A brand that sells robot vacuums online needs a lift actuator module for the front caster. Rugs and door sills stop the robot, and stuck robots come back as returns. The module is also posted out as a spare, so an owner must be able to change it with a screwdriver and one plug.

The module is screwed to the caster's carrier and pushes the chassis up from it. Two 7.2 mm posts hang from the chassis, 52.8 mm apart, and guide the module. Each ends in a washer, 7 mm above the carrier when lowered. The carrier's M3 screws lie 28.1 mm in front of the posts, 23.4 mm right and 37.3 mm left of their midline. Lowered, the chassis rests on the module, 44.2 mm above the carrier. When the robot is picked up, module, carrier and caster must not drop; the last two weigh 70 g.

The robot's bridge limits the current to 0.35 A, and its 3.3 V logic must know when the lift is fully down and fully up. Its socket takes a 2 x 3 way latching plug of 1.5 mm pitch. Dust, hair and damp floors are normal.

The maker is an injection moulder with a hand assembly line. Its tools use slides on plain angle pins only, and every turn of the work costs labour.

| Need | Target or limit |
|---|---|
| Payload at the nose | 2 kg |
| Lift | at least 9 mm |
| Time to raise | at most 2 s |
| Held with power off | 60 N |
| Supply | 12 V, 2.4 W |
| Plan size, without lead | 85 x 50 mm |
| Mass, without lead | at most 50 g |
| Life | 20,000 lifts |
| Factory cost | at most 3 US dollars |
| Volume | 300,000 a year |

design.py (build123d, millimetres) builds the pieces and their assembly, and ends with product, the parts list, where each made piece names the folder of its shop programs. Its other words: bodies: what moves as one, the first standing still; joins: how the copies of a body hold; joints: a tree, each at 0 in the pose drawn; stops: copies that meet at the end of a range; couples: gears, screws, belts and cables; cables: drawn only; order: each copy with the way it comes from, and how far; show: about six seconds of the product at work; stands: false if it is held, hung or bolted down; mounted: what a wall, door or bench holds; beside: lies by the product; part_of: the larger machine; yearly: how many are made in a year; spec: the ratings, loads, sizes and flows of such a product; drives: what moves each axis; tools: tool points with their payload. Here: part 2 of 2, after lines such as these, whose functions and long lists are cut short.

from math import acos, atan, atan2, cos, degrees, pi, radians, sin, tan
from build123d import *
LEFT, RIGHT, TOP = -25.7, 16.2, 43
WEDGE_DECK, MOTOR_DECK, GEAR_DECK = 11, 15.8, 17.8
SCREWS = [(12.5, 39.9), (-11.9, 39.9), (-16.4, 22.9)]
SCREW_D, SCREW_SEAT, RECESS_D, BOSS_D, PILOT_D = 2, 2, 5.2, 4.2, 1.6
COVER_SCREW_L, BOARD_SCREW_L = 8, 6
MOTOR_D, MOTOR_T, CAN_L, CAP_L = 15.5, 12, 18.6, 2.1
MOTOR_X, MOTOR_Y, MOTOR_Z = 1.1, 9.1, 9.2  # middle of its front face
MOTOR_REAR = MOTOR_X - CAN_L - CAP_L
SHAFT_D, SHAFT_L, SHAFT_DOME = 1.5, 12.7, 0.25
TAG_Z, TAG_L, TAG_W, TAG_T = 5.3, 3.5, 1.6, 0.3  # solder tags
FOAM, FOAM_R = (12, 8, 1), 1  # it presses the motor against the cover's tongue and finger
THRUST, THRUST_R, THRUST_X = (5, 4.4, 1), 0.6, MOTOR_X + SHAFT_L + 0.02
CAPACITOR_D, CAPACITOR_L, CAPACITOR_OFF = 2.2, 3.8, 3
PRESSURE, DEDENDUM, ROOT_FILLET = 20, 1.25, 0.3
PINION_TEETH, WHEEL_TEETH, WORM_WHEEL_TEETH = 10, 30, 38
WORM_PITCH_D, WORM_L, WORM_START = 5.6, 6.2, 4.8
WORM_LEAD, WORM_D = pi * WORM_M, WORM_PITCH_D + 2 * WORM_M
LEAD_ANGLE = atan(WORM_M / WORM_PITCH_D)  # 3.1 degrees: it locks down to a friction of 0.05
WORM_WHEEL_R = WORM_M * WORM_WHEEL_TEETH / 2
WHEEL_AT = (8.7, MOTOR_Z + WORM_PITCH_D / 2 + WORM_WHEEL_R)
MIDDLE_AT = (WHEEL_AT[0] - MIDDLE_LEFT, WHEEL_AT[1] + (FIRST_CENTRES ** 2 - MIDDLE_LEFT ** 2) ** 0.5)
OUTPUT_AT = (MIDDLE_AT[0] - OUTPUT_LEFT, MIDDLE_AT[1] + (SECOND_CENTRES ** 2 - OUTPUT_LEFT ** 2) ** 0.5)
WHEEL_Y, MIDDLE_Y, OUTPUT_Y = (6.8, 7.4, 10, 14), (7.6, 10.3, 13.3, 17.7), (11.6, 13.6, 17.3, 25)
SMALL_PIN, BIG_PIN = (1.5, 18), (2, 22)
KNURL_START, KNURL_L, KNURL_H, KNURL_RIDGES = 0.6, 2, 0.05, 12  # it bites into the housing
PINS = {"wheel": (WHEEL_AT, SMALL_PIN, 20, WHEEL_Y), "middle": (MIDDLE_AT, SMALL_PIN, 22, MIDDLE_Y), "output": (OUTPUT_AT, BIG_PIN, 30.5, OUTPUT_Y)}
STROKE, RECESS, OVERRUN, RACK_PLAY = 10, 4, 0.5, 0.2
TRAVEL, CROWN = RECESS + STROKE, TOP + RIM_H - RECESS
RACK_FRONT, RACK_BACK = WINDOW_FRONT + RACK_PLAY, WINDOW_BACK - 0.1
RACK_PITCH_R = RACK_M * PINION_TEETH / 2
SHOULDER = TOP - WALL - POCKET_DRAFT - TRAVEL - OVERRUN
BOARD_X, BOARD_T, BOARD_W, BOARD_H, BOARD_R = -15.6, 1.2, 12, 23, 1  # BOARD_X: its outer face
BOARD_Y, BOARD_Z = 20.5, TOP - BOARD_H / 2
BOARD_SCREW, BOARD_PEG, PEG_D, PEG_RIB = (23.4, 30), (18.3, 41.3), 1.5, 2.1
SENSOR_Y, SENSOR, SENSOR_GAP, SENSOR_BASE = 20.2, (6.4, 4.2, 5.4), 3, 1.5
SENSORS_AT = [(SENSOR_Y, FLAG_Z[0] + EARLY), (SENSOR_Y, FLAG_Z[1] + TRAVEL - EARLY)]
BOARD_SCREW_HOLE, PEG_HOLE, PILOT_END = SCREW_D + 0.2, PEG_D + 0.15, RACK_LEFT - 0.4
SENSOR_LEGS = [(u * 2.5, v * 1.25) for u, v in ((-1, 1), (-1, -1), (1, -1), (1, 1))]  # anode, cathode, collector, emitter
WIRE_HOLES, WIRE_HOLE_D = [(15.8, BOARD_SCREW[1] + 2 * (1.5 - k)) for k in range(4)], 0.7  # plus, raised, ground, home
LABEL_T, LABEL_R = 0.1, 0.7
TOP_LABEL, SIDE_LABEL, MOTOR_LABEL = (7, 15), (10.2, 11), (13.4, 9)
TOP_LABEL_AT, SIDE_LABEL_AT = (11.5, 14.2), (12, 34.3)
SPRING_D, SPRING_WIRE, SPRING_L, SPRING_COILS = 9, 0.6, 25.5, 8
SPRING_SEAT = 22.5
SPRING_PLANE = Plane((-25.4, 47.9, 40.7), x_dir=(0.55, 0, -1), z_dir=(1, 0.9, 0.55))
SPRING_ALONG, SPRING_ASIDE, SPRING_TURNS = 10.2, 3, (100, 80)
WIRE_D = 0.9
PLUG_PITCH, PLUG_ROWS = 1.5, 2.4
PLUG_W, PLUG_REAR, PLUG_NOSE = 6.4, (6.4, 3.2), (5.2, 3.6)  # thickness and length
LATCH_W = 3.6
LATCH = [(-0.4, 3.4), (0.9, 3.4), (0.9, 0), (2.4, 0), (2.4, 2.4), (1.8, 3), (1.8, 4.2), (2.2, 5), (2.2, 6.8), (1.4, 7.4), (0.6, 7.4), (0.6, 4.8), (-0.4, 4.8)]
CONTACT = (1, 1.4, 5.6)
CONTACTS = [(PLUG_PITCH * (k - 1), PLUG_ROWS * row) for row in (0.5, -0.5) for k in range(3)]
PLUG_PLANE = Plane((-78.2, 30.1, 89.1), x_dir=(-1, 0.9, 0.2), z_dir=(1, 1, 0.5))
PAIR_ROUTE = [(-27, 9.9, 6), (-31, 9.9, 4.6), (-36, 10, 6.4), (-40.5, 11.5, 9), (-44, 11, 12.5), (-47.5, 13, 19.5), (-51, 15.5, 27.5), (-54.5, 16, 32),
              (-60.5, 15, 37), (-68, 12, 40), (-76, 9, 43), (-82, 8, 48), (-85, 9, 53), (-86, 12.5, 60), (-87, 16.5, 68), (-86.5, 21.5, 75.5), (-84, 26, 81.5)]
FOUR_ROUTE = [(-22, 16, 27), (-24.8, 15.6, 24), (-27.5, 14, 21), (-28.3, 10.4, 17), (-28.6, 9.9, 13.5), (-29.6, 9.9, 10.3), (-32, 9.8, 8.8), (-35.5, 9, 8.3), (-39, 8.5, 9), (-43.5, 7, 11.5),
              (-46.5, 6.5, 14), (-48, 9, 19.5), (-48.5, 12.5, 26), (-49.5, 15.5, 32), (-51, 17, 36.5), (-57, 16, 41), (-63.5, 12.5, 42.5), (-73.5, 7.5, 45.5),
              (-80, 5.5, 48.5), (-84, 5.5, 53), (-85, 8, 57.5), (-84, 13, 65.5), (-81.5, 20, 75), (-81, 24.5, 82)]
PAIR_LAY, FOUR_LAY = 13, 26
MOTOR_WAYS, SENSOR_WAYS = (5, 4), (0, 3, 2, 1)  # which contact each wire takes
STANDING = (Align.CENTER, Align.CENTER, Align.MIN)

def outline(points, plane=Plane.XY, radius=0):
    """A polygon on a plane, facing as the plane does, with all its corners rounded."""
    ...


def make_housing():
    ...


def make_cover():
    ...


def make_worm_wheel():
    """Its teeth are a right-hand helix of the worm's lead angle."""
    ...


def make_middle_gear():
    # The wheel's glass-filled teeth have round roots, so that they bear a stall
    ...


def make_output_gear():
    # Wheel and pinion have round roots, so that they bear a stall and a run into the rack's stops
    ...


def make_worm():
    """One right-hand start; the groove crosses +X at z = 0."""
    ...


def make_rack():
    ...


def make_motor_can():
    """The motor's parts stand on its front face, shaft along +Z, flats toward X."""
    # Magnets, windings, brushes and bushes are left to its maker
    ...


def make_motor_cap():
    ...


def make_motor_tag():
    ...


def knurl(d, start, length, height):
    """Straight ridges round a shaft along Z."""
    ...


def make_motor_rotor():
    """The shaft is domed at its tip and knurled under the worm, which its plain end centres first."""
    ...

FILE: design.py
def make_capacitor():
    """Axial ceramic capacitor along Y, its leads bent toward -X."""
    lead, reach = 0.5, CAPACITOR_OFF - TAG_W / 2
    with BuildPart() as capacitor:
        Cylinder(CAPACITOR_D / 2, CAPACITOR_L, rotation=(90, 0, 0))
        fillet(capacitor.edges().filter_by(GeomType.CIRCLE), 0.6)
        span = TAG_Z - TAG_T / 2 - lead / 2
        with BuildLine() as leads:
            FilletPolyline((-reach - TAG_W, -span), (0, -span), (0, span), (-reach - TAG_W, span), radius=1)
        with BuildSketch(Plane((-reach - TAG_W, -span, 0), z_dir=(1, 0, 0))):
            Circle(lead / 2)
        sweep(path=leads.line)
    return capacitor.part


def plate(length, width, thickness, radius):
    with BuildPart() as piece:
        with BuildSketch():
            RectangleRounded(length, width, radius)
        extrude(amount=thickness)
    return piece.part


def make_thrust_pad():
    return plate(*THRUST, THRUST_R)


def make_motor_pad():
    return plate(*FOAM, FOAM_R)


def make_top_label():
    return plate(*TOP_LABEL, LABEL_T, LABEL_R)


def make_side_label():
    return plate(*SIDE_LABEL, LABEL_T, LABEL_R)


def make_motor_label():
    return plate(*MOTOR_LABEL, LABEL_T, LABEL_R)


def on_board(point):
    return point[0] - BOARD_Y, point[1] - BOARD_Z


def make_sensor_board():
    with BuildPart() as board:
        with BuildSketch():
            RectangleRounded(BOARD_W, BOARD_H, BOARD_R)
            legs = [(y + u, z + v) for y, z in SENSORS_AT for u, v in SENSOR_LEGS]
            for places, d in (([BOARD_SCREW], BOARD_SCREW_HOLE), ([BOARD_PEG], PEG_HOLE), (WIRE_HOLES + legs, WIRE_HOLE_D)):
                with Locations([on_board(p) for p in places]):
                    Circle(d / 2, mode=Mode.SUBTRACT)
        extrude(amount=BOARD_T)
    return board.part


def make_interrupter():
    with BuildPart() as sensor:
        Box(*SENSOR, align=STANDING)
        with Locations((0, 0, SENSOR_BASE)):
            Box(SENSOR_GAP, SENSOR[1], SENSOR[2], align=STANDING, mode=Mode.SUBTRACT)
        chamfer(sensor.edges().filter_by(Axis.Y).group_by(Axis.Z)[-1], 0.3)
        with Locations([(u, v, -BOARD_T - 0.6) for u, v in SENSOR_LEGS]):
            Cylinder(0.25, BOARD_T + 0.6, align=STANDING)
    return sensor.part


def make_plug():
    """Two rows of three; the wires enter at z = 0, and the latch lies on +Y."""
    (rear_t, rear_l), (nose_t, nose_l) = PLUG_REAR, PLUG_NOSE
    with BuildPart() as plug:
        with Locations((0, (nose_t - rear_t) / 2 + 0.2)):
            Box(PLUG_W + 1, rear_t, rear_l, align=STANDING)
        fillet(plug.edges().filter_by(Axis.X).group_by(Axis.Y)[0], 0.6)
        Box(PLUG_W, nose_t, rear_l + nose_l, align=STANDING)
        chamfer(plug.faces().sort_by(Axis.Z)[-1].edges(), 0.3)
        extrude(outline([(nose_t / 2 + y, z) for y, z in LATCH], Plane.YZ, 0.3), LATCH_W / 2, both=True)
        with Locations([(side * PLUG_W / 2, row * PLUG_ROWS, rear_l) for side in (-1, 1) for row in (-0.4, 0.4)]):
            Box(0.6, 0.5, nose_l, align=STANDING, mode=Mode.SUBTRACT)
        with Locations(CONTACTS):
            Box(CONTACT[0], CONTACT[1], CONTACT[2] + 0.5, align=STANDING, mode=Mode.SUBTRACT)
            Box(0.6, 0.6, rear_l + nose_l, align=STANDING, mode=Mode.SUBTRACT)
    return plug.part


def make_contact():
    with BuildPart() as contact:
        Box(*CONTACT, align=STANDING)
        with Locations((0, 0, CONTACT[2] / 2)):
            Box(0.6, 0.6, CONTACT[2], align=STANDING, mode=Mode.SUBTRACT)
    return contact.part


def make_spring():
    """Right-handed, with one closed turn at each end."""
    r, pitch = (SPRING_D - SPRING_WIRE) / 2, (SPRING_L - 2 * SPRING_WIRE) / SPRING_COILS
    closed = SPRING_WIRE + 0.06
    height = lambda t: SPRING_WIRE + pitch * min(max(t - 1, 0), SPRING_COILS) + closed * (min(t - 1, 0) + max(t - 1 - SPRING_COILS, 0))
    turns = [k / 12 for k in range(2, 12 * (SPRING_COILS + 2) - 1)]
    with BuildPart() as spring:
        with BuildLine() as coil:
            Spline([(r * cos(2 * pi * t), r * sin(2 * pi * t), height(t)) for t in turns])
        with BuildSketch(Plane(coil.line @ 0, z_dir=coil.line % 0)):
            Circle(SPRING_WIRE / 2)
        sweep(path=coil.line, is_frenet=True)
    return spring.part


def tapping_screw(length):
    """Thread-forming screw for plastics, with a flat end and a cross recess; its pan head bears on z = 0."""
    with BuildPart() as screw:
        with BuildSketch(Plane.XZ):
            with BuildLine():
                Polyline((1.9, 0.8), (1.9, 0), (SCREW_D / 2, 0), (SCREW_D / 2, 0.2 - length), (PILOT_D / 2, -length), (0, -length), (0, 1.66), (0.9, 1.66))
                RadiusArc((0.9, 1.66), (1.9, 0.8), 1.1)
            make_face()
        revolve(axis=Axis.Z)
        for plane in (Plane.XZ, Plane.YZ):
            extrude(outline([(-0.4, 0.6), (0.4, 0.6), (1.2, 1.8), (-1.2, 1.8)], plane), 0.25, both=True, mode=Mode.SUBTRACT)
    return screw.part


def make_cover_screw():
    return tapping_screw(COVER_SCREW_L)


def make_board_screw():
    return tapping_screw(BOARD_SCREW_L)


def dowel(d, length):
    """Knurled near z = 0, the end that is pressed in."""
    with BuildPart() as pin:
        Cylinder(d / 2, length, align=STANDING)
        chamfer(pin.edges().filter_by(GeomType.CIRCLE), d / 10)
        add(knurl(d, KNURL_START, KNURL_L, KNURL_H))
    return pin.part


def make_small_pin():
    return dowel(*SMALL_PIN)


def make_output_pin():
    return dowel(*BIG_PIN)


def facing_front(centre, y, turn=0):
    """Puts a piece's origin at depth y, with its +Z toward the cover."""
    return Plane.XZ.offset(-y).location * Pos(*centre) * Rot(0, 0, turn)


def meshed(wheel_at, wheel_turn, pinion_at):
    """The turn at which a pinion's gap faces the wheel's tooth."""
    line = degrees(atan2(pinion_at[1] - wheel_at[1], pinion_at[0] - wheel_at[0]))
    return (line + 180 + 180 / PINION_TEETH + (line - wheel_turn) * WHEEL_TEETH / PINION_TEETH) % (360 / PINION_TEETH)


MIDDLE_TURN = meshed(OUTPUT_AT, 0, MIDDLE_AT)
WHEEL_TURN = meshed(MIDDLE_AT, MIDDLE_TURN, WHEEL_AT)
LOWEST_TOOTH_X = WHEEL_AT[0] + radians((WHEEL_TURN + 90) % (360 / WORM_WHEEL_TEETH)) * WORM_WHEEL_R
# The worm's lead-in faces the motor
WORM_TURN = 360 * (LOWEST_TOOTH_X - WORM_START - WORM_L) / WORM_LEAD
WORM_PLACE = Plane((WORM_START + WORM_L, MOTOR_Y, MOTOR_Z), x_dir=(0, 0, 1), z_dir=(-1, 0, 0)).location * Rot(0, 0, WORM_TURN)
MOTOR_PLACE = Plane.YZ.offset(MOTOR_X).location * Pos(MOTOR_Y, MOTOR_Z)
BOARD_PLACE = Plane.YZ.offset(BOARD_X).location * Pos(BOARD_Y, BOARD_Z)
TAG_X = MOTOR_REAR - TAG_L


def wire(finish, start, route, strand, count, lay, contact):
    """One strand of a twisted bundle, from its solder joint along the route to its contact in the plug."""
    path = Edge.make_spline([Vector(p) for p in route])
    radius = WIRE_D / 2 / sin(pi / count) + 0.02
    steps = round(path.length / 2.2)
    points, side = [Vector(p) for p in start], Vector(0, 1, 0)
    for k in range(steps + 1):
        ahead = path % (k / steps)
        side = (side - ahead * side.dot(ahead)).normalized()
        angle = 2 * pi * (strand / count + path.length * k / steps / lay)
        points.append(path @ (k / steps) + (side * cos(angle) + ahead.cross(side) * sin(angle)) * radius)
    points += [PLUG_PLANE.from_local_coords((*CONTACTS[contact], z)) for z in (-2.5, 0.5)]
    ways = [points[min(k + 1, len(points) - 1)] - points[max(k - 1, 0)] for k in range(len(points))]
    rounded = lambda v: [round(c, 2) for c in v]
    return {"d": WIRE_D, "finish": finish, "through": [["frame", rounded(p), rounded(w.normalized())] for p, w in zip(points, ways)]}


if __name__ == "__main__":
    spring, tag, contact, small_pin, cover_screw = make_spring(), make_motor_tag(), make_contact(), make_small_pin(), make_cover_screw()
    interrupter = make_interrupter()
    assembly = Compound(children=[
        make_housing(),  # Housing-1
        make_cover(),  # Cover-1
        *[facing_front(centre, SCREW_SEAT, 20) * cover_screw for centre in SCREWS],  # Cover screw
        *[facing_front(PINS[name][0], PINS[name][2]) * small_pin for name in ("wheel", "middle")],  # Small pin
        facing_front(OUTPUT_AT, PINS["output"][2]) * make_output_pin(),  # Output pin-1
        make_rack(),  # Rack-1
        facing_front(OUTPUT_AT, OUTPUT_Y[-1]) * make_output_gear(),  # Output gear-1
        facing_front(MIDDLE_AT, MIDDLE_Y[-1], MIDDLE_TURN) * make_middle_gear(),  # Middle gear-1
        facing_front(WHEEL_AT, WHEEL_Y[-1], WHEEL_TURN) * make_worm_wheel(),  # Worm wheel-1
        WORM_PLACE * make_worm(),  # Worm-1
        MOTOR_PLACE * make_motor_can(),  # Motor can-1
        MOTOR_PLACE * make_motor_cap(),  # Motor cap-1
        *[MOTOR_PLACE * Pos(0, side * TAG_Z) * tag for side in (1, -1)],  # Motor tag
        MOTOR_PLACE * make_motor_rotor(),  # Motor rotor-1
        MOTOR_PLACE * Pos(CAPACITOR_OFF, 0, TAG_X - MOTOR_X + 0.35) * make_capacitor(),  # Capacitor-1
        Plane.YZ.offset(THRUST_X).location * Pos(MOTOR_Y, MOTOR_Z) * make_thrust_pad(),  # Thrust pad-1
        facing_front((MOTOR_X - CAN_L / 2, MOTOR_Z), MOTOR_DECK) * make_motor_pad(),  # Motor pad-1
        BOARD_PLACE * make_sensor_board(),  # Sensor board-1
        *[BOARD_PLACE * Pos(*on_board(place), BOARD_T) * interrupter for place in SENSORS_AT],  # Interrupter
        BOARD_PLACE * Pos(*on_board(BOARD_SCREW)) * Rot(180, 0, 0) * make_board_screw(),  # Board screw-1
        Pos(*TOP_LABEL_AT, TOP) * make_top_label(),  # Top label-1
        Plane.YZ.offset(RIGHT).location * Pos(*SIDE_LABEL_AT) * make_side_label(),  # Side label-1
        facing_front((MOTOR_X - CAN_L + MOTOR_LABEL[0] / 2 + 0.1, MOTOR_Z), MOTOR_Y - MOTOR_T / 2) * make_motor_label(),  # Motor label-1
        PLUG_PLANE.location * make_plug(),  # Plug-1
        *[PLUG_PLANE.location * Pos(*place, 0.5) * contact for place in CONTACTS],  # Contact
        SPRING_PLANE.location * Rot(0, 0, SPRING_TURNS[0]) * spring,  # Spring-1
        SPRING_PLANE.location * Pos(SPRING_ASIDE, 0, SPRING_ALONG) * Rot(0, 0, SPRING_TURNS[1]) * spring,  # Spring-2
    ])

# The drive. Worm, teeth, pins, thrust pad and rail run in grease, at a friction of 0.08
GREASE, FRICTION = "PAO grease with PTFE, NLGI 2, safe for plastics, 0.3 g", 0.08
RATED_TORQUE, STALL_TORQUE, RPM = 0.9, 3, 9000  # mN m
RATIO = WORM_WHEEL_TEETH * (WHEEL_TEETH / PINION_TEETH) ** 2
WORM_EFFICIENCY = tan(LEAD_ANGLE) / tan(LEAD_ANGLE + atan(FRICTION / cos(radians(PRESSURE))))
EFFICIENCY = WORM_EFFICIENCY * 0.94 * 0.91 * 0.93 * 0.96  # with the motor's bush and the thrust pad, three pins, three meshes and the rail: 0.29
RATED, STALL = (round(torque * RATIO * EFFICIENCY / RACK_PITCH_R) for torque in (RATED_TORQUE, STALL_TORQUE))  # 30 and 100 N
SPEED = round(RPM / 60 / RATIO * 2 * pi * RACK_PITCH_R, 1)
PAYLOAD = 2
SPRING_RATE = 70000 * SPRING_WIRE ** 4 / (8 * (SPRING_D - SPRING_WIRE) ** 3 * SPRING_COILS)
DUTY = round(9.81 * PAYLOAD + 2 * SPRING_RATE * (SPRING_L - SPRING_SEAT + STROKE))  # 26 N: the payload and both springs, fully raised

MOTOR = f"brushed DC motor, 030 size, 15.5 x 12 x 20.7, 12 V 2.4 W, {RPM} rpm at {RATED_TORQUE} mN m, shaft {SHAFT_D} knurled and domed, open rear boss"
PLUG = "latching plug, 2 x 3 way, 1.5 pitch, 2 A, with crimp contacts"
FRONT, ACROSS, UP = [0, -1, 0], [1, 0, 0], [0, 0, 1]
HEAD_AT = [0, (RACK_FRONT + RACK_BACK) / 2, CROWN]
on_axis = lambda centre, y: [centre[0], y, centre[1]]
from_front = lambda *copies: [{"put": [copy], "from": FRONT, "travel": 35} for copy in copies]
moulded = lambda folder, material, finish: {"folder": folder, "material": material, "finish": finish}
knurled_pin = lambda d, length: {"bought": f"hardened and ground dowel pin {d} x {length}, knurled at one end", "material": "stainless steel 420", "finish": "stainless steel"}
screw_for_plastics = lambda length: {"bought": f"thread-forming pan head screw for plastics {SCREW_D} x {length}, flat end", "material": "steel", "finish": "zinc steel",
                                     "threads": [{"male": True, "d": SCREW_D, "pitch": -0.9, "from": [0, 0, 0], "to": [0, 0, -length]}]}

product = {
    "name": "Robot vacuum lift actuator module",
    "yearly": 300000,
    "part_of": "robot vacuum",
    "stands": False,
    "mounted": ["Housing-1"],  # on the caster's carrier, which slides on the posts with it
    "beside": ["Spring-1", "Spring-2"],
    "pieces": {
        "Housing": moulded("housing", "PC-ABS", "#181b1d plastic"),
        "Cover": moulded("cover", "PC-ABS", "#181b1d plastic"),
        "Rack": moulded("rack", "PA6-GF30", "black plastic"),
        "Output gear": moulded("output_gear", "PBT-GF30", "#ecebe4 plastic"),
        "Middle gear": moulded("middle_gear", "PA6-GF30", "#e8e2cc plastic"),
        "Worm wheel": moulded("worm_wheel", "acetal (POM)", "white plastic"),
        "Worm": {"folder": "worm", "material": "brass C360", "finish": "brass"},
        "Thrust pad": {"folder": "thrust_pad", "material": "stainless spring steel 301", "finish": "stainless steel"},
        "Motor pad": {"folder": "motor_pad", "material": "foam", "finish": "black rubber"},
        "Sensor board": {"folder": "sensor_board", "material": "FR4", "finish": "#8c8560 plastic"},
        "Spring": {"folder": "spring", "material": "stainless steel 304", "finish": "stainless steel"},
        "Top label": {"folder": "top_label", "material": "PET", "finish": "white plastic"},
        "Side label": {"folder": "side_label", "material": "PET", "finish": "white plastic"},
        "Motor label": {"folder": "motor_label", "material": "PET", "finish": "white plastic"},
        "Cover screw": screw_for_plastics(COVER_SCREW_L),
        "Board screw": screw_for_plastics(BOARD_SCREW_L),
        "Small pin": knurled_pin(*SMALL_PIN),
        "Output pin": knurled_pin(*BIG_PIN),
        "Motor can": {"bought": MOTOR, "material": "steel", "finish": "zinc steel", "grams": 6.5},
        "Motor cap": {"bought": MOTOR, "material": "PA6", "finish": "dark grey plastic", "grams": 0.7},
        "Motor tag": {"bought": MOTOR, "material": "brass", "finish": "brass", "grams": 0.02},
        "Motor rotor": {"bought": MOTOR, "material": "steel", "finish": "steel", "grams": 3.8},
        "Capacitor": {"bought": "axial ceramic capacitor 100 nF 50 V", "finish": "#d9a441 plastic", "grams": 0.1},
        "Interrupter": {"bought": "slotted photo interrupter RPI-352, 3 mm gap", "finish": "black plastic", "grams": 0.2},
        "Plug": {"bought": PLUG, "material": "PA6", "finish": "#c9bb94 plastic", "grams": 0.3},
        "Contact": {"bought": PLUG, "material": "phosphor bronze", "finish": "tin", "grams": 0.03},
    },
    "bodies": {"frame": ["Housing-1"], "rack": ["Rack-1"], "output gear": ["Output gear-1"], "middle gear": ["Middle gear-1"],
               "worm wheel": ["Worm wheel-1"], "rotor": ["Motor rotor-1", "Worm-1"]},
    # The cover and the board are held by their screws; the thrust pad and the motor are shut in by the cover
    "joins": [
        *[[pin, "Housing-1", "press"] for pin in ("Small pin-1", "Small pin-2", "Output pin-1")],
        ["Worm-1", "Motor rotor-1", "press"],
        ["Motor pad-1", "Housing-1", "glue"],  # the pad and the labels are self-adhesive
        ["Capacitor-1", "Motor tag-1", "solder"], ["Capacitor-1", "Motor tag-2", "solder"],
        ["Interrupter-1", "Sensor board-1", "solder"], ["Interrupter-2", "Sensor board-1", "solder"],
        ["Top label-1", "Housing-1", "glue"], ["Side label-1", "Housing-1", "glue"], ["Motor label-1", "Motor can-1", "glue"],
    ],
    "joints": [
        {"name": "lift", "type": "slide", "on": "frame", "moves": "rack", "at": [0, (RACK_FRONT + RACK_BACK) / 2, SHOULDER], "axis": UP, "range": [-OVERRUN, TRAVEL + OVERRUN]},
        {"name": "output gear", "type": "hinge", "on": "frame", "moves": "output gear", "at": on_axis(OUTPUT_AT, OUTPUT_Y[2]), "axis": [0, 1, 0]},
        {"name": "middle gear", "type": "hinge", "on": "frame", "moves": "middle gear", "at": on_axis(MIDDLE_AT, MIDDLE_Y[2]), "axis": [0, 1, 0]},
        {"name": "worm wheel", "type": "hinge", "on": "frame", "moves": "worm wheel", "at": on_axis(WHEEL_AT, WHEEL_Y[2]), "axis": [0, 1, 0]},
        {"name": "rotor", "type": "hinge", "on": "frame", "moves": "rotor", "at": [MOTOR_X, MOTOR_Y, MOTOR_Z], "axis": ACROSS},
    ],
    "couples": [
        {"follows": "output gear", "drive": "lift", "ratio": degrees(1 / RACK_PITCH_R), "between": ["Output gear-1", "Rack-1"]},
        {"follows": "middle gear", "drive": "output gear", "ratio": -WHEEL_TEETH / PINION_TEETH, "between": ["Middle gear-1", "Output gear-1"]},
        {"follows": "worm wheel", "drive": "middle gear", "ratio": -WHEEL_TEETH / PINION_TEETH, "between": ["Worm wheel-1", "Middle gear-1"]},
        {"follows": "rotor", "drive": "worm wheel", "ratio": WORM_WHEEL_TEETH, "between": ["Worm-1", "Worm wheel-1"]},
    ],
    "stops": [{"joint": "lift", "at": end, "between": ["Rack-1", "Housing-1"]} for end in (-OVERRUN, TRAVEL + OVERRUN)],
    "drives": [{"joint": "lift", "by": ["Motor can-1", "Motor rotor-1"], "rated": RATED, "peak": STALL, "speed": SPEED}],
    "tools": [{"on": "Rack-1", "at": HEAD_AT, "payload_kg": PAYLOAD}],
    # Motor rail: 12 V, 0.2 A (0.55 A at stall), pulsed from the host's 14.4 V pack by the H-bridge on its main board,
    #   over the red and black pair to the motor's tags. On the home or the raised signal the bridge shorts the motor,
    #   and the rack stops within 0.3, short of its hard stop. The bridge limits the current to 0.35 A, which is 60 N,
    #   and a jam is cut off after 0.1 s; the teeth bear the full stall too. Wires and contacts bear 1 A and more.
    # Sensor rail: 3.3 V, 35 mA from the host, which switches it off at rest, over red (plus) and black (ground) to the sensor board.
    #   White is the lower interrupter's signal, high at home; blue is the upper one's, high when raised.
    # The worm locks itself, so there is no brake; the module has no stop button of its own.
    "cables": [
        wire("#a01828 plastic", [(TAG_X + 1.2, MOTOR_Y - 0.8, MOTOR_Z + TAG_Z - 0.5), (TAG_X + 0.4, MOTOR_Y - 1.2, MOTOR_Z + 2), (TAG_X - 0.7, MOTOR_Y, 7.7)], PAIR_ROUTE, 1, 2, PAIR_LAY, MOTOR_WAYS[0]),
        wire("black plastic", [(TAG_X + 1.4, MOTOR_Y + 0.4, MOTOR_Z - TAG_Z + 0.5), (TAG_X - 1.4, MOTOR_Y + 1, 6.3)], PAIR_ROUTE, 0, 2, PAIR_LAY, MOTOR_WAYS[1]),
        *[wire(finish, [(BOARD_X, y, z), (BOARD_X - 3, y, (3 * z + FOUR_ROUTE[0][2]) / 4)], FOUR_ROUTE, k, 4, FOUR_LAY, SENSOR_WAYS[k])
          for k, (finish, (y, z)) in enumerate(zip(("#a01828 plastic", "#1f4a9a plastic", "black plastic", "white plastic"), WIRE_HOLES))],
    ],
    # The lead is soldered to motor and board and crimped to its plug beforehand, and pressed into its slot once both are in;
    "order": [
        {"put": ["Housing-1"]},
        *from_front("Small pin-1", "Small pin-2", "Output pin-1"),
        # Grease is metered onto the pins, the rail and the pad, and onto each gear's teeth as it goes in; none on the flag
        *[{**step, "grease": GREASE} for step in from_front("Rack-1", "Output gear-1", "Middle gear-1", "Thrust pad-1", "Worm wheel-1")],
        *from_front("Motor pad-1"),
        {"group": "motor", "steps": [
            {"put": ["Motor can-1", "Motor cap-1", "Motor tag-1", "Motor tag-2", "Motor rotor-1"]},
            {"put": ["Worm-1"], "from": ACROSS, "travel": 15},  # about 200 N, against an anvil on the shaft's rear end, to the press's depth stop
            {"put": ["Capacitor-1"], "from": [-1, 0, 0], "travel": 10},
            *from_front("Motor label-1")]},
        *from_front("@motor"),  # the worm turns its wheel by a degree as it slides along the helix
        {"group": "sensor", "steps": [{"put": ["Sensor board-1"]}, {"put": ["Interrupter-1", "Interrupter-2"], "from": ACROSS, "travel": 10}]},
        {"put": ["@sensor"], "from": [-1, 0, 0], "travel": 35},
        {"put": ["Board screw-1"], "from": [-1, 0, 0], "travel": 30},
        *from_front("Cover-1", "Cover screw-1", "Cover screw-2", "Cover screw-3"),
        {"put": ["Top label-1"], "from": UP, "travel": 10},
        {"put": ["Side label-1"], "from": ACROSS, "travel": 25},
        {"put": ["Plug-1", *[f"Contact-{k + 1}" for k in range(len(CONTACTS))]], "from": UP, "travel": 15},
        {"put": ["Spring-1"], "from": UP, "travel": 25},
        {"put": ["Spring-2"], "from": list(SPRING_PLANE.x_dir), "travel": 10},
    ],
    "show": [{"move": {"lift": TRAVEL}, "seconds": 1.7}, {"move": {"lift": TRAVEL}, "seconds": 0.5}, {"move": {"lift": 0}, "seconds": 1.3},
             {"move": {"lift": TRAVEL}, "seconds": 1.7}, {"move": {"lift": 0}, "seconds": 1.3}],
    "spec": {
        "grams": 42,
        "volts": 12, "watts": 2.4,
        "work": [{"drive": "rotor", "by": "motor", "out": "lift", "travel": TRAVEL, "newtons": DUTY, "rated": RATED_TORQUE}],
        "loads": [{"on": "Rack-1", "newtons": 60, "way": [0, 0, -1], "at": HEAD_AT}, {"joint": "lift", "newtons": STALL}],
    },
}
